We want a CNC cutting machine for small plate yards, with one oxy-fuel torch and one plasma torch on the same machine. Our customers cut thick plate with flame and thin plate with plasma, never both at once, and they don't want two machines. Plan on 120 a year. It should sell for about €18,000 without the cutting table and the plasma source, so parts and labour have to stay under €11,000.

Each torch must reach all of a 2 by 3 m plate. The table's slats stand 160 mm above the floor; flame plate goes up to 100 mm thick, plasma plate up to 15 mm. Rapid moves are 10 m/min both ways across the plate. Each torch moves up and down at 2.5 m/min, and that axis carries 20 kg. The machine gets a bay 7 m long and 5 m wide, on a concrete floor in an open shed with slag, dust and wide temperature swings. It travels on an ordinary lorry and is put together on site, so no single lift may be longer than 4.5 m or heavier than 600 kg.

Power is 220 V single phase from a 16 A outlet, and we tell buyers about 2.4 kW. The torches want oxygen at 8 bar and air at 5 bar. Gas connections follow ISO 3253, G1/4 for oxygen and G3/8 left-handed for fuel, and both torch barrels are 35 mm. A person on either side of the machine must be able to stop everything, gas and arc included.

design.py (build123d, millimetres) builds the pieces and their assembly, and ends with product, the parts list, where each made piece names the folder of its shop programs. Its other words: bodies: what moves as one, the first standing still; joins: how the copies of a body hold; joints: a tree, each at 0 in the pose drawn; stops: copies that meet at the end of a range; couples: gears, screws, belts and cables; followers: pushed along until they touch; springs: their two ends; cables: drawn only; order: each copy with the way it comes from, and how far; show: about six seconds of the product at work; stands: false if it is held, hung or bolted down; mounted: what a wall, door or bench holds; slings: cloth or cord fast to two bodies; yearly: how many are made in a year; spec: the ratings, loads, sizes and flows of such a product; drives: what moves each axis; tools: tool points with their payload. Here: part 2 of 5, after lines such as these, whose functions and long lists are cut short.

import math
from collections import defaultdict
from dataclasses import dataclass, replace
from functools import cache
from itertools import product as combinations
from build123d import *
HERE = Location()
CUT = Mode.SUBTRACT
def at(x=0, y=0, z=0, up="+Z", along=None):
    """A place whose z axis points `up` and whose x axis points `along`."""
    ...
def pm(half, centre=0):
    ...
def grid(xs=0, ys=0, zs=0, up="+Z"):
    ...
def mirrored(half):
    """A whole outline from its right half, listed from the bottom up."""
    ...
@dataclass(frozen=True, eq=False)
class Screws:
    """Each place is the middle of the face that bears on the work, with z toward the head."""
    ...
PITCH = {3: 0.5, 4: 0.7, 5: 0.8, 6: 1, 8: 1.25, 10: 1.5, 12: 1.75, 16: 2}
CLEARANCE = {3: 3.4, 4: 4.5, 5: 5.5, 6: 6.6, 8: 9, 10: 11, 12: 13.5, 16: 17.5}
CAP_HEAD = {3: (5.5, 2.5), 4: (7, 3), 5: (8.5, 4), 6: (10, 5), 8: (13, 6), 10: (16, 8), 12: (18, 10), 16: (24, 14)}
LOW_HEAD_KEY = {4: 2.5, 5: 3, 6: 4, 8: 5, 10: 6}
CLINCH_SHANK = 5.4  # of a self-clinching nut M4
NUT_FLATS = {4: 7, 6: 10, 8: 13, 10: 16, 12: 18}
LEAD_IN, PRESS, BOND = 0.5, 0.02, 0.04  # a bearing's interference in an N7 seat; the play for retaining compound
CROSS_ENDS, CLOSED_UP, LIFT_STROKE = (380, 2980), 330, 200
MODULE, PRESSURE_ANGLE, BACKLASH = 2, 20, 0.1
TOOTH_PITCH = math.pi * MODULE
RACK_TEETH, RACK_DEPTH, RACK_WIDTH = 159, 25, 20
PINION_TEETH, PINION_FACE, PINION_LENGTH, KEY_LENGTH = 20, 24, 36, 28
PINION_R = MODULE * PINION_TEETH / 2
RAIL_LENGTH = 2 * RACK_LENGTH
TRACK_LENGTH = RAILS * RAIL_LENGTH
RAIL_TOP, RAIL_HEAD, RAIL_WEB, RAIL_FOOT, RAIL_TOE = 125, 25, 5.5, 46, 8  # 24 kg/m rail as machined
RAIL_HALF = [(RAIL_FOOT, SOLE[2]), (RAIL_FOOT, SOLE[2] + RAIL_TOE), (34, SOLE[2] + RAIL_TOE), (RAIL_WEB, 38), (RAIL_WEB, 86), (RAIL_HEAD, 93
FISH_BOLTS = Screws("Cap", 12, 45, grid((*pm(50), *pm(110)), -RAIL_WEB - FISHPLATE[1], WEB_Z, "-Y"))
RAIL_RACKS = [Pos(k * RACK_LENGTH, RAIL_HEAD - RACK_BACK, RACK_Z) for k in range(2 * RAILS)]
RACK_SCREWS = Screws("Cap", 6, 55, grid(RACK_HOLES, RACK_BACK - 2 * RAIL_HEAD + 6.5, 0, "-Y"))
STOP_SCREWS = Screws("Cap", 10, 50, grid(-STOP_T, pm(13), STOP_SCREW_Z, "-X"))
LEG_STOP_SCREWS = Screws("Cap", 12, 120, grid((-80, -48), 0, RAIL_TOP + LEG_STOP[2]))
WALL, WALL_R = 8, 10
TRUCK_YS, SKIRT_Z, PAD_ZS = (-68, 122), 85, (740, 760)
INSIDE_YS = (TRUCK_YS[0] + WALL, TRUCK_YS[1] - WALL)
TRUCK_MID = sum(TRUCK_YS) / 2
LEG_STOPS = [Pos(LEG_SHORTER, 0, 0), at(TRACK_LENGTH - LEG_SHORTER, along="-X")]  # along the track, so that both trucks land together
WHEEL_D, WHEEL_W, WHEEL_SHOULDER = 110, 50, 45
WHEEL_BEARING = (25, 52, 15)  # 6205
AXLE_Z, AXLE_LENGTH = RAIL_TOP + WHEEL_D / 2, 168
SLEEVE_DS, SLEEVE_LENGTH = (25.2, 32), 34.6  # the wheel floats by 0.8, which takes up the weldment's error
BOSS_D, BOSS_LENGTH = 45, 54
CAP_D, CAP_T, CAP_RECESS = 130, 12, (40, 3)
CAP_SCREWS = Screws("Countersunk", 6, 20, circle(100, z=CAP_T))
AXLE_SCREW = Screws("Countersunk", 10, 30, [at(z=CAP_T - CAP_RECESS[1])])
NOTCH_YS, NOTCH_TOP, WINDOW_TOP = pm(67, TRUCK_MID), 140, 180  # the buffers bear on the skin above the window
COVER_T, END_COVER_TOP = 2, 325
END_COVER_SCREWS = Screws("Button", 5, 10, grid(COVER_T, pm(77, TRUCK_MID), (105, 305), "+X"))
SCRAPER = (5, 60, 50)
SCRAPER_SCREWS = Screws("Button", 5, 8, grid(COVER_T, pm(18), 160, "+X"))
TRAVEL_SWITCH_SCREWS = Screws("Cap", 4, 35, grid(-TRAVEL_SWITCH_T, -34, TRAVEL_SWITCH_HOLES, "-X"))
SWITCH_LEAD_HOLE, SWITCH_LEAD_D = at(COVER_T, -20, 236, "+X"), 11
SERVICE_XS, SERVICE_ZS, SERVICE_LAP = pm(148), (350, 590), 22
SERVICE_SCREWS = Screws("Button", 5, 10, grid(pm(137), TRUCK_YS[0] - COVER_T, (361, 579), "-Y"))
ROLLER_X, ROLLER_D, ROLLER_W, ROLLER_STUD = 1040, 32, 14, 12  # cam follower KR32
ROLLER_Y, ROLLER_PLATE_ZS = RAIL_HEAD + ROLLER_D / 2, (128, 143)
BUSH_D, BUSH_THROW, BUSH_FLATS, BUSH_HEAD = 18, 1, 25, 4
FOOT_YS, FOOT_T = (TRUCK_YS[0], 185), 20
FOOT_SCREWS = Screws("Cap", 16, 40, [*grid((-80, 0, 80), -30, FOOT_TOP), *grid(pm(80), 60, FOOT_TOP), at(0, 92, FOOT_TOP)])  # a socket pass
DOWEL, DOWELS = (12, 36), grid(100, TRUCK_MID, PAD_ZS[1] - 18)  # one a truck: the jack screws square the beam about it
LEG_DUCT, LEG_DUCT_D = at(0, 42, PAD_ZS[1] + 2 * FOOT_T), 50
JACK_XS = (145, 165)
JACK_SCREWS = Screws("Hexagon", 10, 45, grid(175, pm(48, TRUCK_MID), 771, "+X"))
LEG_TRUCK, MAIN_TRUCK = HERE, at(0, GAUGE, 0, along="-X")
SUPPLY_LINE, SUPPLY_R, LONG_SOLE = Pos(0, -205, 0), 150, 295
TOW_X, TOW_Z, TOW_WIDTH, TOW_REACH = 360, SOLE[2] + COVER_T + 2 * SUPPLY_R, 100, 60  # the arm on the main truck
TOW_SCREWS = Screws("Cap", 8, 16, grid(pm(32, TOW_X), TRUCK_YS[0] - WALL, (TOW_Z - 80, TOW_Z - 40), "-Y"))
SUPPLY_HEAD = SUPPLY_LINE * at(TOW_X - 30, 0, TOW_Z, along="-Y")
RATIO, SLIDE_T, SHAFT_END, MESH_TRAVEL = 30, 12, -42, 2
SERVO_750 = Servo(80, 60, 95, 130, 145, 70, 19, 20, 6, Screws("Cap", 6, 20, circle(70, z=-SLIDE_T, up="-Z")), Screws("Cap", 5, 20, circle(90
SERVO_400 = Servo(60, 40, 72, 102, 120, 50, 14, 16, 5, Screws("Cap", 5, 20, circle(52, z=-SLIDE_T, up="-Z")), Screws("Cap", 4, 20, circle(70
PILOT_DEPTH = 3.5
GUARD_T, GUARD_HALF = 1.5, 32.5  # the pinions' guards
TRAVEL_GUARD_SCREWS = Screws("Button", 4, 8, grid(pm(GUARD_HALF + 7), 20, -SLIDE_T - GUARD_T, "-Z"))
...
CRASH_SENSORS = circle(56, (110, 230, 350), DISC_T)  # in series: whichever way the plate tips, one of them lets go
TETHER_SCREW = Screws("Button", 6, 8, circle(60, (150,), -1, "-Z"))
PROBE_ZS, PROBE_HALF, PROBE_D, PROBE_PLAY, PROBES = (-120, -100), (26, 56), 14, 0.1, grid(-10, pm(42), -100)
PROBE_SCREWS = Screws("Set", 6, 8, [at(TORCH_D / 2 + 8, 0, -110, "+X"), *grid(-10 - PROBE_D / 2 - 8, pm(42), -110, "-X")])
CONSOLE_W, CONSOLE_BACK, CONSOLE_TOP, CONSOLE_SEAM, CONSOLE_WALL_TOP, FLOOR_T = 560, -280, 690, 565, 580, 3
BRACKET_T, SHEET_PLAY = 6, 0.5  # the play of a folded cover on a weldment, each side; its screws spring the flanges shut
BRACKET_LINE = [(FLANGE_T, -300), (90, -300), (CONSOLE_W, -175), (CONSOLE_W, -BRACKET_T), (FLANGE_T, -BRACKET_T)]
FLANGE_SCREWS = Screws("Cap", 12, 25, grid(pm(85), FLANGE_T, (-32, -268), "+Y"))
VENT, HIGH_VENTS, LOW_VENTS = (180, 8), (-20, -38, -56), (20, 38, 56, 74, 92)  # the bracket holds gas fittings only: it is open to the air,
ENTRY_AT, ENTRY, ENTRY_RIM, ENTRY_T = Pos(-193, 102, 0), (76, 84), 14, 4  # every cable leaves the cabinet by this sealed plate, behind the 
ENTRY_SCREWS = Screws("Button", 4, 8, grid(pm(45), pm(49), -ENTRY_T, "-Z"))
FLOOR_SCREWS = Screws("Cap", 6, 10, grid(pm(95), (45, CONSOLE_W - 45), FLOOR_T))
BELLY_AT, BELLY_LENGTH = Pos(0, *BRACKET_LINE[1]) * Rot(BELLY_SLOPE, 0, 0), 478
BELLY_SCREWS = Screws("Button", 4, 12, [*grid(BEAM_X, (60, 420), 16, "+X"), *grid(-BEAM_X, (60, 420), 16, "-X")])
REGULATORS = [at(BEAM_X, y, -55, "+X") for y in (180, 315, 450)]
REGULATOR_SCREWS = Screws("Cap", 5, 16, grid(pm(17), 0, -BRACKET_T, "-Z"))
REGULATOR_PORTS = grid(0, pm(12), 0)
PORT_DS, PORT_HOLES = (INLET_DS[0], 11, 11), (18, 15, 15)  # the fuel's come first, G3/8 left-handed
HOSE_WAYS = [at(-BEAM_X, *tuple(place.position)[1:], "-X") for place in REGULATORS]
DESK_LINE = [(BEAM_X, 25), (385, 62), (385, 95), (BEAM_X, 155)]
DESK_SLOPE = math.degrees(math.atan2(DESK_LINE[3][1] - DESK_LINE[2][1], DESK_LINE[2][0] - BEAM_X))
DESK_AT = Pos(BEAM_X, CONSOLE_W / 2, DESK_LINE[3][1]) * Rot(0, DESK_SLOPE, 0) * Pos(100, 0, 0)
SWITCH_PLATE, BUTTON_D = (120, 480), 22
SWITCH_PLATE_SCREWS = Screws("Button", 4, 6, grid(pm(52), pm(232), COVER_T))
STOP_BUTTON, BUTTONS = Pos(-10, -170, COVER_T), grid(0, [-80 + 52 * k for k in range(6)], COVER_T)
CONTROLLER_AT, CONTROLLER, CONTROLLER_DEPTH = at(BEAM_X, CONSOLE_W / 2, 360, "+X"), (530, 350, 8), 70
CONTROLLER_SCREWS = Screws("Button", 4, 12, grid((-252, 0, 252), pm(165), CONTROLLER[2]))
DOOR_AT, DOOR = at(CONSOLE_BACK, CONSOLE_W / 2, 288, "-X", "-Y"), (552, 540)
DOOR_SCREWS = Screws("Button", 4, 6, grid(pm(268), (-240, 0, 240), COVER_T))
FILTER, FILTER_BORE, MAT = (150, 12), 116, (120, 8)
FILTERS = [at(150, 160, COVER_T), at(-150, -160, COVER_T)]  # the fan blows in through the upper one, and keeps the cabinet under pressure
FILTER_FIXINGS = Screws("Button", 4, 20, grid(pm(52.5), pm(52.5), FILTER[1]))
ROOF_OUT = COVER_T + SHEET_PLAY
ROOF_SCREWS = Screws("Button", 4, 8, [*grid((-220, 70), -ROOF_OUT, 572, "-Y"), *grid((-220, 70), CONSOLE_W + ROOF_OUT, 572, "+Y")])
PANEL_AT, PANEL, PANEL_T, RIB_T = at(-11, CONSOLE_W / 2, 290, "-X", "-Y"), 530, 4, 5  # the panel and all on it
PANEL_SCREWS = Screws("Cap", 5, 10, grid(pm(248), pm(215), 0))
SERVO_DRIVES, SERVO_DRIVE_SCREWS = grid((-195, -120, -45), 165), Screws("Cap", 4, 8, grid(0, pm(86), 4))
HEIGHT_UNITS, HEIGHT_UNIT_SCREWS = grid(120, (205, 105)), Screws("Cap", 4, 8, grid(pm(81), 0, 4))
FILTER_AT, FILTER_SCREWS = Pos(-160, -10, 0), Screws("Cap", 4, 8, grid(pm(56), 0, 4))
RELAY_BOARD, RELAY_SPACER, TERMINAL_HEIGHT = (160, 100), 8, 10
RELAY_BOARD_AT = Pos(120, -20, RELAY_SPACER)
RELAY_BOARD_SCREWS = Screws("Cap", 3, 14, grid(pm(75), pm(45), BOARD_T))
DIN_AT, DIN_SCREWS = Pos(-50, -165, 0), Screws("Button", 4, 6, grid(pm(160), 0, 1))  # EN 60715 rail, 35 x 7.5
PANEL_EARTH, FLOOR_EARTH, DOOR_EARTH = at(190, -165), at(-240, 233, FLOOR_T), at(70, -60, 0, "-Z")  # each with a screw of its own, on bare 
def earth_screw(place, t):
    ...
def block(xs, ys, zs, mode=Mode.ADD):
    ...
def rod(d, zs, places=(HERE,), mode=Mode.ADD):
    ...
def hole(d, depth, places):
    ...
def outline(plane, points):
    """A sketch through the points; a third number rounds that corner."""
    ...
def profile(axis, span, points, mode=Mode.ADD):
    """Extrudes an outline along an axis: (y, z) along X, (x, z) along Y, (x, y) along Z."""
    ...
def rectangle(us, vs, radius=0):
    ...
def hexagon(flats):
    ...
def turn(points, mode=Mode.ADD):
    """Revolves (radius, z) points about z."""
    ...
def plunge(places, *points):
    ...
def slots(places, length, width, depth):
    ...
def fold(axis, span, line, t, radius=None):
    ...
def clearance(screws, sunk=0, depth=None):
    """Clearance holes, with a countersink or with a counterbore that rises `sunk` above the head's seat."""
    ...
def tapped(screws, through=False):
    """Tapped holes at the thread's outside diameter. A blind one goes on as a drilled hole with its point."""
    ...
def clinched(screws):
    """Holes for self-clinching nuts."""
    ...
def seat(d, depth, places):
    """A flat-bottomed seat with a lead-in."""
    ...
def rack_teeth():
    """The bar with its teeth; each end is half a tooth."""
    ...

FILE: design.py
@cache
def make_main_bulkhead():
    with BuildPart() as bulkhead:
        block(pm(WALL / 2), INSIDE_YS, (150, 530))
        profile("X", pm(WALL), rectangle(pm(50, TRUCK_MID), (220, 460), 30), CUT)
    return bulkhead.part


@cache
def make_roller_plate():
    with BuildPart() as plate:
        block(pm(30), INSIDE_YS, ROLLER_PLATE_ZS)
        rod(ROLLER_STUD, ROLLER_PLATE_ZS, [Pos(0, -ROLLER_Y)], CUT)
        rod(BUSH_D, ROLLER_PLATE_ZS, [Pos(-BUSH_THROW, ROLLER_Y)], CUT)
    return plate.part


@cache
def make_eccentric_bush():
    """Turning its hexagon moves the inner roller against the rail's head."""
    r, length = BUSH_D / 2 - 0.02, ROLLER_PLATE_ZS[1] - ROLLER_PLATE_ZS[0] - 0.5
    with BuildPart() as bush:
        profile("Z", (0, BUSH_HEAD), hexagon(BUSH_FLATS))
        turn([(0, 0), (0, -length), (r - LEAD_IN, -length), (r, LEAD_IN - length), (r, 0)])
        rod(ROLLER_STUD, pm(length), [Pos(BUSH_THROW, 0)], CUT)
    return bush.part


@cache
def make_jack_block():
    with BuildPart() as bar:
        block(JACK_XS, pm(75, TRUCK_MID), (PAD_ZS[1], PAD_ZS[1] + 25))
        tapped(JACK_SCREWS, through=True)
    return bar.part


@cache
def make_tow_arm():
    """Pulls the supply chain's moving end."""
    y = TRUCK_YS[0]
    with BuildPart() as arm:
        fold("X", pm(TOW_WIDTH / 2, TOW_X), [(y, TOW_Z - 95), (y, TOW_Z), (SUPPLY_LINE.position.Y - TOW_REACH, TOW_Z)], WALL, WALL_R)
        clearance(TOW_SCREWS)
        tapped(CHAIN_SCREWS.on(SUPPLY_HEAD), through=True)
    return arm.part


@cache
def make_axle_boss():
    with BuildPart() as boss:
        rod(BOSS_D, (0, BOSS_LENGTH))
        seat(WHEEL_BEARING[0], BOSS_LENGTH, [at(z=BOSS_LENGTH)])
    return boss.part


@cache
def make_wheel():
    d, width = WHEEL_BEARING[1] - PRESS, WHEEL_BEARING[2]
    half = [(WHEEL_SHOULDER / 2, WHEEL_W / 2 - width), (d / 2, WHEEL_W / 2 - width), (d / 2, WHEEL_W / 2 - 1), (d / 2 + 1, WHEEL_W / 2), (WHEEL_D / 2 - 2, WHEEL_W / 2), (WHEEL_D / 2, WHEEL_W / 2 - 2)]
    with BuildPart() as wheel:
        turn([*half, *((r, -z) for r, z in reversed(half))])
    return wheel.part


@cache
def make_axle():
    r = WHEEL_BEARING[0] / 2
    with BuildPart() as axle:
        turn([(0, 0), (0, -AXLE_LENGTH), (r - 1, -AXLE_LENGTH), (r, 1 - AXLE_LENGTH), (r, -1), (r - 1, 0)])
        tapped(AXLE_SCREW)
    return axle.part


def tube(ds, length):
    rod(ds[1], (0, length))
    rod(ds[0], (0, length), mode=CUT)


@cache
def make_axle_sleeve():
    with BuildPart() as sleeve:
        tube(SLEEVE_DS, SLEEVE_LENGTH)
    return sleeve.part


@cache
def make_bearing_sleeve():
    with BuildPart() as sleeve:
        tube(SLEEVE_DS, WHEEL_W - 2 * WHEEL_BEARING[2])
    return sleeve.part


@cache
def make_axle_cap():
    r, floor = CAP_RECESS[0] / 2, CAP_T - CAP_RECESS[1]
    with BuildPart() as cap:
        turn([(0, 0), (CAP_D / 2, 0), (CAP_D / 2, CAP_T - 2), (CAP_D / 2 - 2, CAP_T), (r, CAP_T), (r, floor), (0, floor)])
        clearance(CAP_SCREWS)
        clearance(AXLE_SCREW)
    return cap.part


def end_cover():
    (y0, y1), (n0, n1) = TRUCK_YS, NOTCH_YS
    profile("X", (0, COVER_T), [(y0, SKIRT_Z), (n0, SKIRT_Z), (n0, NOTCH_TOP, 5), (n1, NOTCH_TOP, 5), (n1, SKIRT_Z), (y1, SKIRT_Z), (y1, END_COVER_TOP), (y0, END_COVER_TOP)])
    clearance(END_COVER_SCREWS)
    slots([place * Rot(0, 0, 90) for place in SCRAPER_SCREWS.places], 10, CLEARANCE[5], COVER_T)


@cache
def make_end_cover():
    with BuildPart() as cover:
        end_cover()
    return cover.part


@cache
def make_switch_cover():
    with BuildPart() as cover:
        end_cover()
        slots([at(COVER_T, *tuple(place.position)[1:], "+X", "+Z") for place in TRAVEL_SWITCH_SCREWS.places], 8, CLEARANCE[4], COVER_T)  # the switch is set to its cams
        hole(SWITCH_LEAD_D, COVER_T, [SWITCH_LEAD_HOLE])
    return cover.part


@cache
def make_scraper():
    with BuildPart() as scraper:
        profile("X", (-SCRAPER[0], 0), rectangle(pm(SCRAPER[1] / 2), (RAIL_TOP + 0.3, RAIL_TOP + SCRAPER[2]), 2))
        tapped(SCRAPER_SCREWS, through=True)
    return scraper.part


@cache
def make_service_cover():
    with BuildPart() as cover:
        profile("Y", (TRUCK_YS[0] - COVER_T, TRUCK_YS[0]), rectangle(SERVICE_XS, SERVICE_ZS, 4))
        clearance(SERVICE_SCREWS)
    return cover.part


# ---------------------------------------------------------------- rack drives


def reducer_seat(servo):
    seat(servo.pilot, PILOT_DEPTH, [HERE])
    hole(servo.hub + 4, SLIDE_T, [HERE])
    clearance(servo.flange_screws)


def groove_xs(guides, width):
    return [pm((width + GROOVE_PLAY) / 2, guide.position.X) for guide in guides]


def grooves(guides, width, z):
    """Right across a deck or slide whose face is at z."""
    for xs in groove_xs(guides, width):
        block(xs, pm(150), pm(GROOVE, z), CUT)


@cache
def make_travel_slide():
    with BuildPart() as slide:
        profile("Z", (-SLIDE_T, 0), rectangle(pm(118), pm(41), 2))
        grooves(TRAVEL_GUIDES, DRIVE_BLOCK, 0)
        reducer_seat(SERVO_750)
        clearance(DRIVE_BLOCK_SCREWS.on(*TRAVEL_GUIDES))
        clearance(POST_SCREWS[LUG_DROP].on(*TRAVEL_SPRINGS))
        tapped(TRAVEL_GUARD_SCREWS, through=True)
    return slide.part


@cache
def make_travel_deck():
    gap = SERVO_750.frame / 2 + 3
    with BuildPart() as deck:
        profile("Z", (DECK_Z, DECK_Z + SLIDE_T), mirrored([(88, -75, 15), (88, -38, 6), (138, -38), (138, 45), (gap, 45), (gap, -gap, 20)]))
        grooves(TRAVEL_GUIDES, DRIVE_RAIL[0], DECK_Z)
        clearance(DRIVE_RAIL_SCREWS.on(*TRAVEL_GUIDES))
        clearance(LUG_SCREWS.on(HANGING).on(*TRAVEL_SPRINGS))
        clearance(DECK_SCREWS.on(*DECK_SEATS))
    return deck.part


@cache
def make_cross_slide():
    with BuildPart() as slide:
        profile("Z", (-SLIDE_T, 0), mirrored([(31, -31, 6), (31, 3, 2), (70, 3), (70, CROSS_GUIDE_END - 3)]))
        grooves(CROSS_GUIDES, MINI_BLOCK, -SLIDE_T)
        reducer_seat(SERVO_400)
        clearance(MINI_BLOCK_SCREWS.on(*CROSS_GUIDE_BLOCKS))
        clearance(LUG_SCREWS.on(CROSS_SPRING))
    return slide.part


@cache
def make_cross_deck():
    with BuildPart() as deck:
        profile("Z", (CROSS_DECK_Z - SLIDE_T, CROSS_DECK_Z), mirrored([(28, 30, 10), (28, 0), (65, 0), (65, CROSS_GUIDE_END), (16, CROSS_SPRING.position.Y)]))
        grooves(CROSS_GUIDES, MINI_RAIL[0], CROSS_DECK_Z)
        clearance(MINI_RAIL_SCREWS.on(*CROSS_GUIDES))
        clearance(POST_SCREWS[POST_DROP].on(CROSS_SPRING))
        tapped(CROSS_DECK_SCREWS)
    return deck.part


def spring_post(drop):
    block(pm(LUG[0] / 2), (0, LUG[1]), (-drop, LUG[2]))
    hole(SPRING_ROD.d, LUG[1], SPRING_ROD.places)
    tapped(POST_SCREWS[drop])


@cache
def make_spring_post():
    with BuildPart() as post:
        spring_post(POST_DROP)
    return post.part


@cache
def make_short_post():
    with BuildPart() as post:
        spring_post(LUG_DROP)
    return post.part


@cache
def make_spring_lug():
    with BuildPart() as lug:
        block(pm(LUG[0] / 2), (LUG_Y, LUG_Y + LUG[1]), (-LUG_DROP, LUG[2]))
        hole(CLEARANCE[8], LUG[1], [at(y=LUG_Y, up="-Y")])
        tapped(LUG_SCREWS)
    return lug.part


@cache
def make_mesh_spring():
    with BuildPart() as spring:
        tube((SPRING_D - 2 * SPRING_WIRE, SPRING_D), SPRING_FITTED)
    return spring.part


@cache
def make_spring_sleeve():
    """Guides the spring, and stops the slide before the teeth come out of mesh."""
    with BuildPart() as sleeve:
        tube(SPRING_SLEEVE, SPRING_FITTED - MESH_TRAVEL)
    return sleeve.part


def gear(servo):
    """Involute teeth, one of them on +x; the keyway lies under it."""
    alpha = math.radians(PRESSURE_ANGLE)
    base, tip, root = PINION_R * math.cos(alpha), PINION_R + MODULE, PINION_R - 1.25 * MODULE

    def flank(r, side, tooth, wider=0):
        roll = math.acos(min(base / r, 1))
        half = (TOOTH_PITCH / 2 - BACKLASH) / (2 * PINION_R) + math.tan(alpha) - alpha - math.tan(roll) + roll + wider / r
        angle = 2 * math.pi * tooth / PINION_TEETH + side * half
        return (r * math.cos(angle), r * math.sin(angle))

    radii = [base + (tip - base) * k / 4 for k in range(5)]
    with BuildPart() as pinion:
        with BuildSketch():
            with BuildLine():
                for k in range(PINION_TEETH):
                    for side in pm(1):
                        Spline(*(flank(r, side, k) for r in radii))
                        ThreePointArc(flank(base, side, k), flank(root + 0.45, side, k, 0.2), flank(root, side, k, 0.85))
                    RadiusArc(flank(tip, -1, k), flank(tip, 1, k), -tip)
                    Line(flank(root, 1, k, 0.85), flank(root, -1, k + 1, 0.85))
            make_face()
        extrude(amount=PINION_FACE)
        rod(servo.hub, (PINION_FACE, PINION_LENGTH))
        seat(servo.output, PINION_LENGTH, [at(z=PINION_LENGTH)])
        block((0, servo.keyway_to), pm(servo.key / 2), (0, PINION_LENGTH), CUT)
    return pinion.part


@cache
def make_travel_pinion():
    return gear(SERVO_750)


@cache
def make_cross_pinion():
    return gear(SERVO_400)


@cache
def make_travel_guard():
    """Hangs from the slide, and closes the way to the pinion from below and along the rack."""
    x, top, bottom = GUARD_HALF, -SLIDE_T - GUARD_T, SHAFT_END - 10 - GUARD_T
    with BuildPart() as guard:
        fold("Y", (MODULE + 2 - PINION_R, SERVO_750.frame / 2), [(-x - 13, top), (-x, top), (-x, bottom), (x, bottom), (x, top), (x + 13, top)], GUARD_T)
        clearance(TRAVEL_GUARD_SCREWS)
    return guard.part


@cache
def make_cross_guard():
    """Closes the way to the pinion from under the deck."""
    x, y, z = CROSS_DRIVE.position
    with BuildPart() as guard:
        fold("Y", pm(GUARD_HALF, y), [(x + 36, z + CROSS_DECK_Z - SLIDE_T - 1), (x + 36, z - 52), (x, z - 52), (x, z - 80)], GUARD_T)
        clearance(CROSS_GUARD_SCREWS)
    return guard.part


# ---------------------------------------------------------------- beam


def beam_screws(screws):
    """Those of a truck's pattern that lie inside the beam."""
    return [place for place in screws.on(LEG_TRUCK, MAIN_TRUCK).places if place.position.Y > 0]


@cache
def make_beam_front():
    with BuildPart() as plate:
        block((BOX_XS[1], FACE_X), (0, BEAM_LENGTH), BEAM_ZS)
        for y in BAND_YS:
            profile("X", (0, BEAM_X), rectangle([y + v for v in BAND_WINDOW[0]], [BEAM_MID + v for v in BAND_WINDOW[1]], 10), CUT)
        tapped(GUIDE_SCREWS.on(*GUIDES), through=True)
        tapped(FORK_SCREWS.on(*FORK_SIDES).on(*BAND_ENDS), through=True)
        tapped(BAND_PILLARS.on(*BAND_ENDS), through=True)
        tapped(NIP_GUARD_SCREWS.on(*BAND_ENDS), through=True)
        tapped(TENSIONER_SCREWS.on(*TENSIONERS).on(BAND_ENDS[0]), through=True)
        tapped(CROSS_STOP_SCREWS.on(*CROSS_STOPS), through=True)
    return plate.part


@cache
def make_guide_seat():
    """Steel-filled epoxy, cast on the bare welded face against one planed master for both guides. No table here is long enough to plane the beam"""
    y, (width, height) = GUIDE_RAIL[0] / 2, SEAT_SHOULDER
    with BuildPart() as bed:
        profile("X", (0, GUIDE_LENGTH), [(-y - width, -SEAT_T), (y + SEAT_MARGIN, -SEAT_T), (y + SEAT_MARGIN, 0), (-y, 0), (-y, height), (-y - width, height)])
        clearance(GUIDE_SCREWS)
    return bed.part


@cache
def make_beam_top():
    with BuildPart() as plate:
        block((-BEAM_X, BOX_XS[1]), (0, BEAM_LENGTH), (BOX_ZS[1], BEAM_ZS[1]))
        rod(ACCESS_D, (0, BEAM_ZS[1]), beam_screws(FOOT_SCREWS), CUT)
        tapped(TROUGH_SCREWS.on(*TROUGHS), through=True)
        tapped(CHAIN_SCREWS.on(*CHAIN_FEET), through=True)
    return plate.part


@cache
def make_beam_bottom():
    with BuildPart() as plate:
        block((-BEAM_X, BOX_XS[1]), (0, BEAM_LENGTH), (BEAM_ZS[0], BOX_ZS[0]))
        rod(ACCESS_D, (0, WALL), beam_screws(FOOT_SCREWS), CUT)
        hole(LEG_DUCT_D, 100, [truck * LEG_DUCT for truck in (LEG_TRUCK, MAIN_TRUCK)])
        tapped(CROSS_SWITCH_SCREWS.on(*CROSS_SWITCHES), through=True)
        hole(CROSS_SWITCH_HOLE_D, WALL, [switch * CROSS_SWITCH_HOLE for switch in CROSS_SWITCHES])
    return plate.part


@cache
def make_beam_back():
    with BuildPart() as plate:
        block((-BEAM_X, BOX_XS[0]), (0, BEAM_LENGTH), BOX_ZS)
        tapped(STOP_BOX_SCREWS.on(STOP_BOX), through=True)
        hole(14, WALL, [STOP_BOX])
        hole(LEG_DUCT_D, WALL, [BEAM_INLET])
        tapped(BEAM_EARTH, through=True)
        for place in HAND_HOLES:
            profile("X", (-BEAM_X, BOX_XS[0]), rectangle(pm(HAND_HOLE[0] / 2, place.position.Y), pm(HAND_HOLE[1] / 2, BEAM_MID), WAY_R), CUT)
        tapped(HAND_SCREWS.on(*HAND_HOLES), through=True)
    return plate.part


@cache
def make_hand_cover():
    with BuildPart() as cover:
        profile("Z", (0, COVER_T), rectangle(*(pm(size / 2 + HAND_LAP) for size in HAND_HOLE), 6))
        clearance(HAND_SCREWS)
    return cover.part


def beam_web(t, way):
    """Fills the beam's section, with its corners cut back for the long welds"""
    (x0, x1), (z0, z1), c = BOX_XS, BOX_ZS, 10
    profile("Y", (0, t), [(x0 + c, z0), (x1 - c, z0), (x1, z0 + c), (x1, z1 - c), (x1 - c, z1), (x0 + c, z1), (x0, z1 - c), (x0, z0 + c)])
    profile("Y", (0, t), rectangle(*way, WAY_R), CUT)


@cache
def make_diaphragm():
    with BuildPart() as web:
        beam_web(WALL, CABLE_WAY)
        profile("Y", (0, WALL), rectangle(*BAND_WAY, 5), CUT)
    return web.part


@cache
def make_beam_near_end():
    with BuildPart() as web:
        beam_web(WALL, END_WAY)
        tapped(CAP_PILLARS, through=True)
    return web.part


@cache
def make_beam_far_end():
    with BuildPart() as web:
        beam_web(FLANGE_T, END_WAY)
        tapped(FLANGE_SCREWS.on(Pos(0, FLANGE_T, BEAM_ZS[1])), through=True)
    return web.part


@cache
def make_beam_foot():
    with BuildPart() as foot:
        block(pm(BEAM_X), FOOT_YS, (PAD_ZS[1], BEAM_ZS[0]))
        clearance(FOOT_SCREWS)
        rod(DOWEL[0], (0, 2 * DOWEL[1]), DOWELS, CUT)
        hole(LEG_DUCT_D, 100, [LEG_DUCT])
    return foot.part


@cache
def make_rack_ledge():
    top = BEAM_RACK_Z - RACK_WIDTH / 2
    with BuildPart() as ledge:
        block((FACE_X, FACE_X + LEDGE[0]), (LEDGE_START, BEAM_RACKS[-1].position.Y), (top - LEDGE[1], top))
        clearance(LEDGE_SCREWS.on(*BEAM_RACKS))
    return ledge.part


@cache
def make_beam_rack():
    with BuildPart() as rack:
        rack_teeth()
        tapped(LEDGE_SCREWS, through=True)
    return rack.part


@cache
def make_band_wheel():
    d, width = BAND_BEARING[1] - PRESS, BAND_BEARING[2]
    end, rim, face = BAND_WHEEL_W / 2, BAND_RIM_D / 2, BAND_D / 2 - BAND_T
    with BuildPart() as wheel:
        turn([(13.5, -end), (rim, -end), (rim, BAND_RIM - end), (face, BAND_RIM - end), (face, end - BAND_RIM), (rim, end - BAND_RIM), (rim, end), (d / 2 + 1, end), (d / 2, end - 1), (d / 2, -width), (13.5, -width)])
    return wheel.part


@cache
def make_band_pin():
    d, width = BAND_BEARING[0] - 0.01, BAND_BEARING[2]
    end = FORK_GAP / 2
    with BuildPart() as pin:
        turn([(0, -end), (9, -end), (9, -width), (d / 2, -width), (d / 2, end - LEAD_IN), (d / 2 - LEAD_IN, end), (0, end)])
        tapped(BAND_PIN_SCREW.on(*FORK_SIDES))
    return pin.part


@cache
def make_band_spacer():
    with BuildPart() as spacer:
        tube(BAND_SPACER, FORK_GAP / 2 - BAND_BEARING[2] - 0.1)
    return spacer.part


@cache
def make_band_bracket():
    (w, h, t), x, z = ANGLE, BAND_FACE + ANGLE[2], FORK_GAP / 2
    with BuildPart() as bracket:
        profile("Y", pm(ANGLE_LENGTH / 2), [(x, z), (x, z + h), (x - t, z + h), (x - t, z + t), (x - w, z + t), (x - w, z)])
        slots(FORK_SCREWS.places, FORK_SLOT + CLEARANCE[6], CLEARANCE[6], t)
        clearance(BAND_PIN_SCREW)
    return bracket.part


@cache
def make_tension_block():
    with BuildPart() as bar:
        block((0, TENSIONER[0]), pm(TENSIONER[1] / 2), pm(TENSIONER[2] / 2))
        clearance(TENSIONER_SCREWS)
        rod(TENSION_SCREW.d, pm(TENSIONER[1]), TENSION_SCREW.places, CUT)
    return bar.part


def pillar_screws(pillars, length):
    return Screws("Button", 6, 10, [place * Pos(0, 0, length + COVER_T) for place in pillars.places])


@cache
def make_band_cover():
    y, z, x0, x1, relief = BAND_COVER[0] / 2, BAND_COVER[1] / 2, BAND_FACE + SEAT_T + 0.5, BAND_FACE + BAND_PILLAR + COVER_T, 2 * COVER_T + 1
    with BuildPart() as cover:
        fold("Y", pm(y - relief), [(x0, -z), (x1, -z), (x1, z), (x0, z)], COVER_T)
        fold("Z", pm(z - relief), [(x0, -y), (x1, -y), (x1, y), (x0, y)], COVER_T)
        block((x0, BAND_D / 2 + BAND_SLOT), (y - COVER_T, y), pm(BAND_W / 2 + BAND_SLOT), CUT)
        clearance(pillar_screws(BAND_PILLARS, BAND_PILLAR))
    return cover.part


@cache
def make_nip_guard():
    """Closes the cover's notch behind the band."""
    y = BAND_COVER[0] / 2 - COVER_T - 1
    with BuildPart() as guard:
        fold("Z", pm(BAND_W / 2 + 10), [(BAND_D / 2 - BAND_SLOT, y), (BAND_FACE, y), (BAND_FACE, y - 28)], COVER_T)
        clearance(NIP_GUARD_SCREWS)
    return guard.part


@cache
def make_end_cap():
    y, relief = -CAP_PILLAR - COVER_T, 2 * COVER_T + 1
    with BuildPart() as cap:
        fold("Z", (BEAM_ZS[0] + 0.5, END_CAP_TOP - relief), [(-END_CAP_X, -0.5), (-END_CAP_X, y), (END_CAP_X, y), (END_CAP_X, -0.5)], COVER_T)
        fold("X", pm(END_CAP_X - relief), [(-0.5, END_CAP_TOP), (y, END_CAP_TOP), (y, BEAM_MID)], COVER_T)
        clearance(pillar_screws(CAP_PILLARS, CAP_PILLAR))
    return cap.part


@cache
def make_cross_stop():
    with BuildPart() as stop:
        block((0, CROSS_STOP[0]), (-CROSS_STOP[1], 0), pm(CROSS_STOP[2] / 2))
        clearance(CROSS_STOP_SCREWS)
        tapped(replace(CROSS_BUFFER, length=10))
    return stop.part

@cache
def make_chain_trough():
    (x0, x1), end = TROUGH_XS, TROUGH_LENGTH / 2
    with BuildPart() as trough:
        fold("Y", pm(end), [(x0 + 16, TROUGH_HEIGHT), (x0, TROUGH_HEIGHT), (x0, 0), (x1, 0)], COVER_T)
        slots([at(x0, TROUGH_SLOT_PITCH * (k - (TROUGH_SLOTS - 1) / 2), TROUGH_HEIGHT / 2, "-X", "+Z") for k in range(TROUGH_SLOTS)], TROUGH_SLOT[1], TROUGH_SLOT[0], COVER_T)
        clearance(TROUGH_SCREWS)
        for y, along in ((end - CHAIN_GAP, "-X"), (CHAIN_GAP - end, "+X")):
            clearance(CHAIN_SCREWS.on(at(CHAIN_X, y, COVER_T, along=along)))
    return trough.part


# ---------------------------------------------------------------- carriages


def carriage_holes():
    clearance(BLOCK_SCREWS.on(*BLOCKS), sunk=7)
    clearance(BAND_CLAMP_SCREWS.on(BAND_CLAMP_AT))
    rod(8, (0, 20), [BAND_CLAMP_AT * at(up="+X")], CUT)
    tapped(EAR_SCREWS.on(LIFTER_AT), through=True)
    tapped(POST_FIXINGS, through=True)


@cache
def make_flame_carriage():
    """With an arm round the pinion for the drive's deck and hood."""
    y, left = CROSS_DRIVE.position.Y, [(-u, *rest) for u, *rest in reversed(PLATE_HALF)]
    arm = [(CARRIAGE_HALF, 945, 8), (DRIVE_ARM_Y, 945, 5), (DRIVE_ARM_Y, 1195, 4), (y + 36, 1195, 4), (y + 36, 1005), (y + 26, 1005), (y + 26, 970, 8), (y - 26, 970, 8), (y - 26, 1005), (CARRIAGE_HALF, 1005)]
    with BuildPart() as plate:
        profile("X", PLATE_XS, [(-CARRIAGE_HALF, FLAME_PLATE_BOTTOM), (CARRIAGE_HALF, FLAME_PLATE_BOTTOM), *arm, *PLATE_HALF, *left])
        carriage_holes()
        clearance(CROSS_DECK_SCREWS.on(CROSS_DRIVE), sunk=7)
        tapped(CROSS_GUARD_SCREWS, through=True)
        tapped(HOOD_SCREWS)
        tapped(ARM_BUFFER)
    return plate.part


@cache
def make_plasma_carriage():
    """Passes over the main truck's pad; only the dog for the limit switch hangs lower."""
    dog = [(-CARRIAGE_HALF, FLAME_PLATE_BOTTOM), (PLASMA_DOG_Y, FLAME_PLATE_BOTTOM), (PLASMA_DOG_Y, PLASMA_PLATE_BOTTOM, 3)]
    with BuildPart() as plate:
        profile("X", PLATE_XS, [*dog, (CARRIAGE_HALF, PLASMA_PLATE_BOTTOM, 5), *mirrored(PLATE_HALF)])
        carriage_holes()
    return plate.part


BAND_GROOVE_DEPTH = PLATE_XS[0] - BAND_X + BAND_T


@cache
def make_band_clamp():
    with BuildPart() as clamp:
        block((-BAND_CLAMP[0], 0), pm(BAND_CLAMP[1] / 2), pm(BAND_CLAMP[2] / 2))
        block((-BAND_GROOVE_DEPTH, 0), pm(BAND_CLAMP[1]), pm(BAND_GROOVE / 2), CUT)
        tapped(BAND_CLAMP_SCREWS, through=True)
    return clamp.part


@cache
def make_band_pad():
    with BuildPart() as pad:
        rod(PAD_D, (0, PAD_T))
        hole(8.5, PAD_RECESS, [at(z=PAD_T)])
    return pad.part


@cache
def make_knob_stem():
    with BuildPart() as stem:
        turn([(0, 0), (STEM_D / 2, 0), (STEM_D / 2, STEM_LENGTH - STEM_THREAD), *stud(STEM_KNOB.d, STEM_THREAD, STEM_LENGTH - STEM_THREAD)])
        tapped(STEM_KNOB)
    return stem.part


@cache
def make_motor_hood():
    (x0, x1), y, relief = HOOD_XS, DRIVE_ARM_Y + COVER_T, 2 * COVER_T + 1
    with BuildPart() as hood:
        fold("Z", (HOOD_ZS[0], HOOD_ZS[1] - relief), [(x1, y - HOOD_DEPTH), (x1, y), (x0, y), (x0, y - HOOD_DEPTH)], COVER_T)
        fold("X", (x0 + relief, x1 - relief), [(y, HOOD_ZS[0]), (y, HOOD_ZS[1]), (y - HOOD_DEPTH, HOOD_ZS[1])], COVER_T)
        clearance(HOOD_SCREWS)
    return hood.part


@cache
def make_post_cheek():
    with BuildPart() as cheek:
        profile("Y", pm(POST_T / 2), POST_LINE)
    return cheek.part


@cache
def make_arched_cheek():
    with BuildPart() as cheek:
        profile("Y", pm(POST_T / 2), [*POST_LINE[:2], *POST_ARCH, *POST_LINE[3:]])
    return cheek.part


@cache
def make_post_web():
    with BuildPart() as web:
        block((PLATE_XS[0] - POST_WEB_T, PLATE_XS[0]), pm(POST_HALF), (1095, SHELF_ZS[0]))
        clearance(POST_FIXINGS)
    return web.part


@cache
def make_post_shelf():
    with BuildPart() as shelf:
        profile("Z", SHELF_ZS, SHELF_LINE)
        tapped(CHAIN_SCREWS.on(CHAIN_HEAD), through=True)
        tapped(VALVE_BRACKET_SCREWS, through=True)
        clearance(JUNCTION_SCREWS.on(JUNCTION))
        hole(SHELF_DUCT_D, 10, SHELF_DUCTS)
    return shelf.part


@cache
def make_valve_bracket():
    with BuildPart() as bracket:
        fold("Y", pm(62), [(265, SHELF_ZS[1]), (VALVE_X, SHELF_ZS[1]), (VALVE_X, 1575)], VALVE_BRACKET_T)
        clearance(VALVE_BRACKET_SCREWS)
        clearance(VALVE_SCREWS.on(*VALVES))
    return bracket.part


# ---------------------------------------------------------------- lifters


@cache
def make_lifter_back():
    y = LIFTER_Y + LIFTER_COVER_T
    ears = [p for z in EAR_ZS for p in ((y, z - EAR[1] / 2, 3), (EAR[0], z - EAR[1] / 2, 5), (EAR[0], z + EAR[1] / 2, 5), (y, z + EAR[1] / 2, 3))]
    with BuildPart() as back:
        profile("X", (-LIFTER_X - BACK_T, -LIFTER_X), mirrored([(y, 0), *ears, (y, LIFTER_HEIGHT)]))
        for zs, screws in FRAME_SCREWS.items():
            block((-LIFTER_X - REBATE, -LIFTER_X), pm(y), (zs[0] - REBATE_PLAY, zs[1] + REBATE_PLAY), CUT)
            clearance(screws, sunk=6)
        clearance(EAR_SCREWS)
        tapped(LIMIT_BOARD_SCREWS.on(LIMIT_BOARD_AT), through=True)
    return back.part


def frame_plate(zs):
    """Stands in a rebate of the back plate; the cover is screwed to its sides."""
    profile("Z", zs, rectangle((-LIFTER_X - REBATE, LIFTER_X), pm(LIFTER_Y), FRAME_R))
    tapped(FRAME_SCREWS[zs])
    tapped(LIFTER_COVER_SCREWS[zs])


RAM_WAY = (pm(RAM[0] / 2 + RAM_PLAY), pm(RAM[1] / 2 + RAM_PLAY))


@cache
def make_lifter_bottom():
    with BuildPart() as plate:
        frame_plate(BOTTOM_ZS)
        profile("Z", BOTTOM_ZS, rectangle(*RAM_WAY, RAM_R + RAM_PLAY), CUT)
        seat(SHAFT_D, SHAFT_SEAT, grid(0, SHAFT_YS, BOTTOM_ZS[1]))
        clearance(SHAFT_FOOT_SCREW.on(*SHAFTS))
    return plate.part


@cache
def make_lifter_top():
    with BuildPart() as plate:
        frame_plate(TOP_ZS)
        seat(SCREW_BEARING[1], 2 * SCREW_BEARING[2] - BEARING_PROUD, [at(z=TOP_ZS[1])])
        rod(SCREW_LIP, TOP_ZS, mode=CUT)
        seat(SHAFT_D, SHAFT_SEAT, grid(0, SHAFT_YS, TOP_ZS[0], "-Z"))
        clearance(SHAFT_HEAD_SCREW.on(*SHAFTS))
        tapped(LIFT_MOTOR_SCREWS)
        tapped(MOTOR_COVER_SCREW)
        hole(LIFTER_DUCT_D, TOP_ZS[1], [LIFTER_DUCT])
    return plate.part


@cache
def make_lifter_lid():
    with BuildPart() as plate:
        frame_plate(LID_ZS)
        tapped(LIFTER_PLUGS, through=True)
    return plate.part


@cache
def make_lifter_shaft():
    r, (low, high) = SHAFT_D / 2, SHAFT_ZS
    with BuildPart() as shaft:
        turn([(0, low), (r - LEAD_IN, low), (r, low + LEAD_IN), (r, high - LEAD_IN), (r - LEAD_IN, high), (0, high)])
        tapped(SHAFT_FOOT_SCREW)
        tapped(SHAFT_HEAD_SCREW)
    return shaft.part


@cache
def make_motor_bridge():
    """Holds the screw's bearings down, and the motor over the coupling."""
    with BuildPart() as bridge:
        block(pm(BRIDGE / 2), pm(BRIDGE / 2), BRIDGE_ZS)
        seat(BRIDGE_BORE, BRIDGE_ZS[1] - BRIDGE_ZS[0], [at(z=BRIDGE_ZS[1])])
        seat(SCREW_BEARING[1], BEARING_PROUD, [at(z=BRIDGE_ZS[0], up="-Z")])
        hole(BRIDGE_WINDOW, BRIDGE, [at(BRIDGE / 2, 0, sum(COUPLING_ZS) / 2, "+X")])
        clearance(LIFT_MOTOR_SCREWS)
    return bridge.part


@cache
def make_slider():
    with BuildPart() as slider:
        profile("Z", (0, SLIDER_HEIGHT), rectangle(SLIDER_XS, pm(SLIDER_Y)))
        seat(BUSHING[0] + BOND, SLIDER_HEIGHT, grid(0, SHAFT_YS, SLIDER_HEIGHT))
        seat(NUT_D, NUT_LENGTH + 1, [at(z=SLIDER_HEIGHT)])
        hole(SCREW_WAY, SLIDER_HEIGHT, [at(z=SLIDER_HEIGHT)])
        tapped(NUT_SCREWS)
        clearance(RAM_SCREWS, sunk=SLIDER_HEIGHT)
        seat(RAM_DOWEL[0] + BOND / 2, RAM_DOWEL[1] / 2 + 1, [place * at(up="-Z") for place in RAM_DOWELS])
    return slider.part


@cache
def make_bushing_spacer():
    with BuildPart() as spacer:
        tube(BUSHING_SPACER, SLIDER_HEIGHT - 2 * BUSHING_SUNK)
    return spacer.part


@cache
def make_ram():
    depth = SLIDER_LOW + LIFT_STROKE - SCREW_END + 10
    with BuildPart() as ram:
        profile("Z", (-RAM[2], 0), rectangle(pm(RAM[0] / 2), pm(RAM[1] / 2), RAM_R))
        plunge([HERE], (0, 0), (0, -depth - 0.3 * SCREW_WAY), (SCREW_WAY / 2, -depth), (SCREW_WAY / 2, 0))
        tapped(RAM_SCREWS)
        seat(RAM_DOWEL[0], RAM_DOWEL[1] / 2, RAM_DOWELS)
        tapped(NECK_STUD)
    return ram.part


@cache
def make_ram_wiper():
    with BuildPart() as wiper:
        profile("Z", (-WIPER_T, 0), rectangle(pm(RAM[0] / 2 + 9), pm(RAM[1] / 2 + 8), 6))
        profile("Z", (-WIPER_T, 0), rectangle(pm(RAM[0] / 2 - WIPER_GRIP), pm(RAM[1] / 2 - WIPER_GRIP), RAM_R), CUT)
    return wiper.part


def lifter_cover(zs, *screws):
    x, y = LIFTER_X + LIFTER_COVER_T, LIFTER_Y + LIFTER_COVER_T
    fold("Z", zs, [(0.5 - LIFTER_X, -y), (x, -y), (x, y), (0.5 - LIFTER_X, y)], LIFTER_COVER_T)
    for row in screws:
        clearance(row)


@cache
def make_lifter_cover():
    with BuildPart() as cover:
        lifter_cover((0, COVER_SEAM[0]), LIFTER_COVER_SCREWS[BOTTOM_ZS], LIFTER_COVER_SCREWS[TOP_ZS])
    return cover.part


@cache
def make_motor_cover():
    with BuildPart() as cover:
        lifter_cover((COVER_SEAM[1], LIFTER_HEIGHT), MOTOR_COVER_SCREW, LIFTER_COVER_SCREWS[LID_ZS])
    return cover.part


def bare_board(size, screws):
    block(pm(size[0] / 2), pm(size[1] / 2), (0, BOARD_T))
    hole(3.2, BOARD_T, screws.places)


@cache
def make_limit_board():
    with BuildPart() as board:
        bare_board(LIMIT_BOARD, LIMIT_BOARD_SCREWS)
    return board.part


# ---------------------------------------------------------------- torch holders

NECK_LENGTH = -HOLDER_Z - RAM[2] - CROSS_BLOCK_ZS[1]
NECK_GROOVE_ZS = pm(NECK_GROOVE[1] / 2, NECK_SCREW.places[0].position.Z - CROSS_BLOCK_ZS[1])


def stud(d, length, z):
    """A stud that rises from z, with its relief and lead."""
    r, root, relief = d / 2, d / 2 - 0.75 * PITCH[d], z + max(d / 4, 3)
    return [(root, z), (root, relief), (r, relief), (r, z + length - 1.5), (r - 1.5, z + length), (0, z + length)]


def spigot(z):
    """A spigot that rises from z, with its lead."""
    r, end = SPIGOT[0] / 2 - 0.025, z + SPIGOT[1]
    return [(r, z), (r, end - 1), (r - 1, end), (0, end)]


def flat_zs(z):
    return pm(FLAT_WIDTH / 2, z + FLAT_Z)


def spigot_flat(z):
    block(pm(SPIGOT[0] / 2), (-SPIGOT[0] / 2, FLAT_Y), flat_zs(z), CUT)


def spigot_seat(place, depth):
    """For a spigot whose shoulder is at this place, with the way of its set screw."""
    screw = SPIGOT_SCREW.on(place)
    seat(SPIGOT[0], depth, [place * at(up="-Z")])
    hole(screw.d, screw.length, screw.places)
    rod(CLEARANCE[screw.d], pm(SPIGOT_SCREW_FREE), screw.places, CUT)


@cache
def make_holder_neck():
    r, length = NECK_SPIGOT[0] / 2 - 0.02, NECK_SPIGOT[1]
    (low, high), floor = NECK_GROOVE_ZS, NECK_GROOVE[0] / 2  # the set screw's tip keeps the block from dropping
    with BuildPart() as neck:
        turn([(0, -length), (r - 1, -length), (r, 1 - length), (r, low), (floor, low), (floor, high), (r, high), (r, 0), (NECK_D / 2, 0), (NECK_D / 2, NECK_LENGTH), *stud(NECK_STUD.d, NECK_STUD.length, NECK_LENGTH)])
    return neck.part


@cache
def make_cross_block():
    x, y = CROSS_BLOCK[0] / 2, CROSS_BLOCK[1] / 2
    with BuildPart() as cross:
        profile("X", pm(x), rectangle(pm(y), CROSS_BLOCK_ZS, HOLDER_R))
        seat(BAR_D, 2 * x, [at(x, 0, 0, "+X")])
        seat(NECK_SPIGOT[0], NECK_SPIGOT[1] + 1, [at(z=CROSS_BLOCK_ZS[1])])
        rod(NECK_SCREW.d, pm(16), NECK_SCREW.places, CUT)
        seat(TILT_PIN[0], TILT_PIN_SEAT, [TILT_PIN_AT])
        tapped(HOLDER_KNOB, through=True)
        clearance(HOLDER_KNOB, depth=y)
        block(pm(x), pm(SLIT / 2), (CROSS_BLOCK_ZS[0], 0), CUT)
        block(pm(x), (BAR_D / 2 + HINGE_WALL, y), pm(HINGE_HALF), CUT)  # thins one jaw, so that a hand can close it
    return cross.part


@cache
def make_holder_bar():
    r = BAR_D / 2 - 0.025
    with BuildPart() as bar:
        turn([(0, -BAR_HALF), (r - 1, -BAR_HALF), (r, 1 - BAR_HALF), (r, BAR_HALF), (BAR_COLLAR / 2, BAR_HALF), (BAR_COLLAR / 2, BAR_NOSE), *spigot(BAR_NOSE)])
        spigot_flat(BAR_NOSE)
        tapped(BAR_SCREW)
        plunge([PLATE_PIN_AT], (0, 0), (0, -PLATE_PIN[1] - 1.9), (PLATE_PIN[0] / 2, -PLATE_PIN[1] - 1), (PLATE_PIN[0] / 2, 0))
    return bar.part


@cache
def make_tilt_plate():
    """Keeps the bar in its block, and ends its tilt."""
    zs, r = (-BAR_HALF - TILT_PLATE_T, -BAR_HALF), TILT_PIN_AT.position.Z
    half = BAR_TILT - math.degrees(TILT_PLAY / r)
    with BuildPart() as plate:
        profile("Z", zs, mirrored([(11, -16, 10), (31, 19, 10), (13, 34, 10)]))
        with BuildSketch(Plane.XY.offset(zs[0])) as sketch:
            SlotArc(Edge.make_circle(r, start_angle=90 - half, end_angle=90 + half), TILT_PIN[0] + 2 * TILT_PLAY)
        extrude(sketch.sketch, TILT_PLATE_T, dir=(0, 0, 1), mode=CUT)
        clearance(BAR_SCREW)
        hole(PLATE_PIN[0] + TILT_PLAY, TILT_PLATE_T, [PLATE_PIN_AT])
    return plate.part


@cache
def make_torch_clamp():
    x, y, z = (v / 2 for v in TORCH_CLAMP)
    with BuildPart() as clamp:
        profile("Z", pm(z), rectangle(pm(x), pm(y), HOLDER_R))
        seat(TORCH_D, 2 * z, [at(z=z)])
        spigot_seat(at(-x, 0, 0, "+X"), x)
        tapped(TORCH_CLAMP_SCREWS, through=True)
        clearance(TORCH_CLAMP_SCREWS, depth=y)
        block((0, x), pm(SLIT / 2), pm(z), CUT)
    return clamp.part


@cache
def make_magnet_disc():
    with BuildPart() as disc:
        turn([(0, 0), (DISC_D / 2 - 2, 0), (DISC_D / 2, 2), (DISC_D / 2, DISC_T), (0, DISC_T)])
        spigot_seat(HERE, DISC_T)
        hole(MAGNET[0] + 0.25, MAGNET_SEAT + 0.2, MAGNETS)
        hole(BALL_D + 0.05, BALL_D / 2 + BALL_SUNK, BALLS)
        hole(8, DISC_T, CRASH_SENSORS)  # M8 x 1
        tapped(TETHER_SCREW)
    return disc.part


@cache
def make_breakaway_plate():
    with BuildPart() as plate:
        turn([(0, 0), (DISC_D / 2, 0), (DISC_D / 2, KEEPER_T), *spigot(KEEPER_T)])
        spigot_flat(KEEPER_T)
        for angle in BALL_ANGLES:  # a 90 degree vee for each ball, out to the rim
            frame = Rot(0, 0, angle) * Pos(VEE_START, 0, 0)
            plunge([frame], (0, 0), (VEE_DEPTH, 0), (0, VEE_DEPTH))
            extrude(outline(Plane(frame * at(up="+X")), [(-VEE_DEPTH, 0), (VEE_DEPTH, 0), (0, VEE_DEPTH)]), DISC_D / 2, dir=Plane(frame).x_dir, mode=CUT)
    return plate.part


@cache
def make_probe_bracket():
    with BuildPart() as bracket:
        profile("Z", PROBE_ZS, rectangle(pm(PROBE_HALF[0]), pm(PROBE_HALF[1]), 2 * HOLDER_R))
        rod(TORCH_D + PROBE_PLAY, PROBE_ZS, mode=CUT)
        hole(PROBE_D + PROBE_PLAY, PROBE_ZS[1] - PROBE_ZS[0], PROBES)
        rod(PROBE_SCREWS.d, pm(12), PROBE_SCREWS.places, CUT)
    return bracket.part


# ---------------------------------------------------------------- console

BRACKET_XS = pm(BEAM_X - BRACKET_T)
CONSOLE_YS = (COVER_T, CONSOLE_W - COVER_T)


@cache
def make_bracket_flange():
    with BuildPart() as flange:
        block(pm(BEAM_X), (0, FLANGE_T), (BRACKET_LINE[0][1], -BRACKET_T))
        clearance(FLANGE_SCREWS)
    return flange.part


@cache
def make_gas_panel():
    with BuildPart() as panel:
        profile("X", (BRACKET_XS[1], BEAM_X), BRACKET_LINE)
        clearance(REGULATOR_SCREWS.on(*REGULATORS))
        for regulator, d in zip(REGULATORS, PORT_HOLES):
            hole(d, BRACKET_T, [regulator * port for port in REGULATOR_PORTS])
        clearance(BELLY_SCREWS.on(BELLY_AT))
    return panel.part


@cache
def make_bracket_cheek():
    with BuildPart() as cheek:
        profile("X", (-BEAM_X, BRACKET_XS[0]), BRACKET_LINE)
        hole(LEG_DUCT_D, BRACKET_T, HOSE_WAYS)
        clearance(BELLY_SCREWS.on(BELLY_AT))
    return cheek.part


@cache
def make_bracket_end():
    with BuildPart() as plate:
        block(BRACKET_XS, (CONSOLE_W - BRACKET_T, CONSOLE_W), (BRACKET_LINE[2][1], -BRACKET_T))
        slots(grid(0, CONSOLE_W, HIGH_VENTS, "+Y"), *VENT, BRACKET_T)
    return plate.part


@cache
def make_bracket_top():
    with BuildPart() as top:
        block(pm(BEAM_X), (0, CONSOLE_W), (-BRACKET_T, 0))
        tapped(FLOOR_SCREWS, through=True)
    return top.part


@cache
def make_bracket_belly():
    x = BRACKET_XS[1] - SHEET_PLAY
    with BuildPart() as belly:
        fold("Y", (0, BELLY_LENGTH), [(-x, 26), (-x, 0), (x, 0), (x, 26)], COVER_T)
        slots(grid(0, LOW_VENTS, COVER_T), *VENT, COVER_T)
        clinched(BELLY_SCREWS)
    return belly.part


@cache
def make_console_floor():
    with BuildPart() as floor:
        block((CONSOLE_BACK, BEAM_X), (0, CONSOLE_W), (0, FLOOR_T))
        profile("Z", (0, FLOOR_T), rectangle(*(pm(size / 2 + SHEET_PLAY, middle) for size, middle in zip(ENTRY, ENTRY_AT.position)), 3), CUT)
        tapped(ENTRY_SCREWS.on(ENTRY_AT), through=True)
        clearance(FLOOR_SCREWS)
        clearance(earth_screw(FLOOR_EARTH, FLOOR_T))
    return floor.part


@cache
def make_console_side():
    nose = [DESK_LINE[0], DESK_LINE[1], (*DESK_LINE[2], 2 * COVER_T), DESK_LINE[3]]
    with BuildPart() as side:
        profile("Y", (0, COVER_T), [(CONSOLE_BACK, FLOOR_T), (BEAM_X, FLOOR_T), *nose, (BEAM_X, CONSOLE_WALL_TOP), (CONSOLE_BACK, CONSOLE_WALL_TOP)])
        clinched(ROOF_SCREWS)
    return side.part


@cache
def make_console_front():
    xs, z = (BEAM_X - COVER_T, BEAM_X), CONTROLLER_AT.position.Z
    with BuildPart() as front:
        block(xs, CONSOLE_YS, (FLOOR_T, CONSOLE_WALL_TOP))
        profile("X", xs, rectangle(pm(241, CONSOLE_W / 2), pm(153, z), 2), CUT)
        profile("X", xs, rectangle(pm(230, CONSOLE_W / 2), (45, 135), 15), CUT)  # into the desk
        clinched(CONTROLLER_SCREWS.on(CONTROLLER_AT))
    return front.part


@cache
def make_console_back():
    xs = (CONSOLE_BACK, CONSOLE_BACK + COVER_T)
    with BuildPart() as back:
        block(xs, CONSOLE_YS, (FLOOR_T, CONSOLE_WALL_TOP))
        profile("X", xs, rectangle(pm(258, CONSOLE_W / 2), pm(255, DOOR_AT.position.Z), 10), CUT)
        clinched(DOOR_SCREWS.on(DOOR_AT))
    return back.part


@cache
def make_desk_top():
    (x, z), slope = DESK_LINE[3], math.tan(math.radians(DESK_SLOPE))
    with BuildPart() as desk:
        fold("Y", CONSOLE_YS, [DESK_LINE[1], DESK_LINE[2], (x + 0.5, z - 0.5 * slope)], COVER_T)
        with Locations(DESK_AT):
            Box(SWITCH_PLATE[0] - 32, SWITCH_PLATE[1] - 32, 10, mode=CUT)
        clinched(SWITCH_PLATE_SCREWS.on(DESK_AT))
    return desk.part


@cache
def make_desk_bottom():
    (x0, z0), (x1, z1) = DESK_LINE[:2]
    with BuildPart() as desk:
        fold("Y", CONSOLE_YS, [(x, z0 + (z1 - z0) * (x - x0) / (x1 - x0)) for x in (x0 + 0.3, x1 - COVER_T)], COVER_T)
    return desk.part


@cache
def make_switch_plate():
    with BuildPart() as plate:
        profile("Z", (0, COVER_T), rectangle(pm(SWITCH_PLATE[0] / 2), pm(SWITCH_PLATE[1] / 2), 5))
        hole(BUTTON_D + 0.3, COVER_T, [STOP_BUTTON, *BUTTONS])  # IEC 60947-5-1, 22.3
        clearance(SWITCH_PLATE_SCREWS)
    return plate.part


@cache
def make_console_rib():
    x = PANEL_AT.position.X + PANEL_T
    with BuildPart() as rib:
        block((x, x + RIB_T), (COVER_T, 45), pm(250, PANEL_AT.position.Z))
        tapped(PANEL_SCREWS.on(PANEL_AT), through=True)
    return rib.part


@cache
def make_console_roof():
    x0, x1, y0, y1, relief = CONSOLE_BACK - ROOF_OUT, BEAM_X + ROOF_OUT, -ROOF_OUT, CONSOLE_W + ROOF_OUT, 2 * COVER_T + 1
    with BuildPart() as roof:
        fold("Y", (y0 + relief, y1 - relief), [(x1, CONSOLE_SEAM), (x1, CONSOLE_TOP), (x0, CONSOLE_TOP), (x0, CONSOLE_SEAM)], COVER_T)
        fold("X", (x0 + relief, x1 - relief), [(y1, CONSOLE_SEAM), (y1, CONSOLE_TOP), (y0, CONSOLE_TOP), (y0, CONSOLE_SEAM)], COVER_T)
        for y in (y0, y1 - COVER_T):
            block((x0, x1), (y, y + COVER_T), (CONSOLE_SEAM, CONSOLE_TOP - relief))  # the sides lap the ends
        for x in (x0, x1 - COVER_T):
            block((x, x + COVER_T), (y0 + COVER_T + 0.4, y1 - COVER_T - 0.4), (CONSOLE_SEAM, CONSOLE_TOP - relief))
        clearance(ROOF_SCREWS)
    return roof.part


@cache
def make_console_door():
    with BuildPart() as door:
        profile("Z", (0, COVER_T), rectangle(pm(DOOR[0] / 2), pm(DOOR[1] / 2), 5))
        clearance(DOOR_SCREWS)
        clearance(earth_screw(DOOR_EARTH, COVER_T))
        clearance(FILTER_FIXINGS.on(*FILTERS))
        hole(FILTER_BORE, COVER_T, FILTERS)
    return door.part


@cache
def make_mounting_panel():
    with BuildPart() as panel:
        profile("Z", (-PANEL_T, 0), rectangle(pm(PANEL / 2), pm(PANEL / 2), 5))
        clearance(PANEL_SCREWS)
        for screws in (SERVO_DRIVE_SCREWS.on(*SERVO_DRIVES), HEIGHT_UNIT_SCREWS.on(*HEIGHT_UNITS), FILTER_SCREWS.on(FILTER_AT), RELAY_BOARD_SCREWS.on(RELAY_BOARD_AT), DIN_SCREWS.on(DIN_AT)):
            tapped(screws, through=True)
        clearance(earth_screw(PANEL_EARTH, PANEL_T))
    return panel.part


@cache
def make_relay_board():
    with BuildPart() as board:
        bare_board(RELAY_BOARD, RELAY_BOARD_SCREWS)
    return board.part


# ---------------------------------------------------------------- standard parts


@cache
def make_screw(kind, d, length):
    with BuildPart() as screw:
        rod(d, (-length, 0))
        if kind == "Cap":
            rod(CAP_HEAD[d][0], (0, d))
            top, key = d, CAP_HEAD[d][1]
        elif kind == "Button":
            r, top, key = {4: 3.8, 5: 4.75, 6: 5.25}[d], 0.55 * d, LOW_HEAD_KEY[d]
            turn([(0, 0), (r, 0), (r, 0.15 * top), (0.8 * r, 0.6 * top), (0.5 * r, top), (0, top)])
        elif kind == "Countersunk":
            top, key = 0, LOW_HEAD_KEY[d]
            turn([(0, 0), (0, -1.12 * d), (1.12 * d, 0)])
        elif kind == "Set":
            top, key = 0, d / 2
        if kind == "Hexagon":
            profile("Z", (0, 0.64 * d), hexagon(NUT_FLATS[d]))
        else:
            profile("Z", (top - 0.4 * d, top), hexagon(key), CUT)
    return screw.part


@cache
def make_nut(d, height, flats=None):
    with BuildPart() as nut:
        profile("Z", (0, height), hexagon(flats or NUT_FLATS[d]))
        rod(d, (0, height), mode=CUT)
    return nut.part


@cache
def make_clinch_nut():
    with BuildPart() as nut:
        turn([(2, -0.9), (CLINCH_SHANK / 2, -0.9), (CLINCH_SHANK / 2, 0), (3.95, 0), (3.95, 2), (2, 2)])
    return nut.part


@cache
def make_ring(bore, outside, length):
    with BuildPart() as ring:
        tube((bore, outside), length)
    return ring.part


@cache
def make_pin(d, z0, z1):
    with BuildPart() as pin:
        rod(d, (z0, z1))
    return pin.part


def make_inner_ring(d, outside, width):
    return make_ring(d, d + 0.32 * (outside - d), width)


def make_outer_ring(d, outside, width):
    return make_ring(d + 0.32 * (outside - d) + 0.1, outside, width)


@cache
def make_ball():
    with BuildPart() as ball:
        Sphere(BALL_D / 2)
    return ball.part


def stop_holes(end):
    """The screws of the leg's stop, in the first or the last rail."""
    return LEG_STOP_SCREWS.on(Pos(end * (RAIL_LENGTH - TRACK_LENGTH), 0, 0) * LEG_STOPS[end])


@cache
def make_rail(stop=None):
    """Rolled rail, bought with its head milled and its holes drilled: a section is longer than the mill's table"""
    with BuildPart() as rail:
        profile("X", (0, RAIL_LENGTH), mirrored(RAIL_HALF))
        clearance(RACK_SCREWS.on(*RAIL_RACKS[:2]), sunk=7)
        tapped(STOP_SCREWS.on(HERE, at(RAIL_LENGTH, along="-X")))
        clearance(FISH_BOLTS.on(HERE, Pos(RAIL_LENGTH, 0, 0)))
        if stop is not None:
            tapped(stop_holes(stop))
    return rail.part
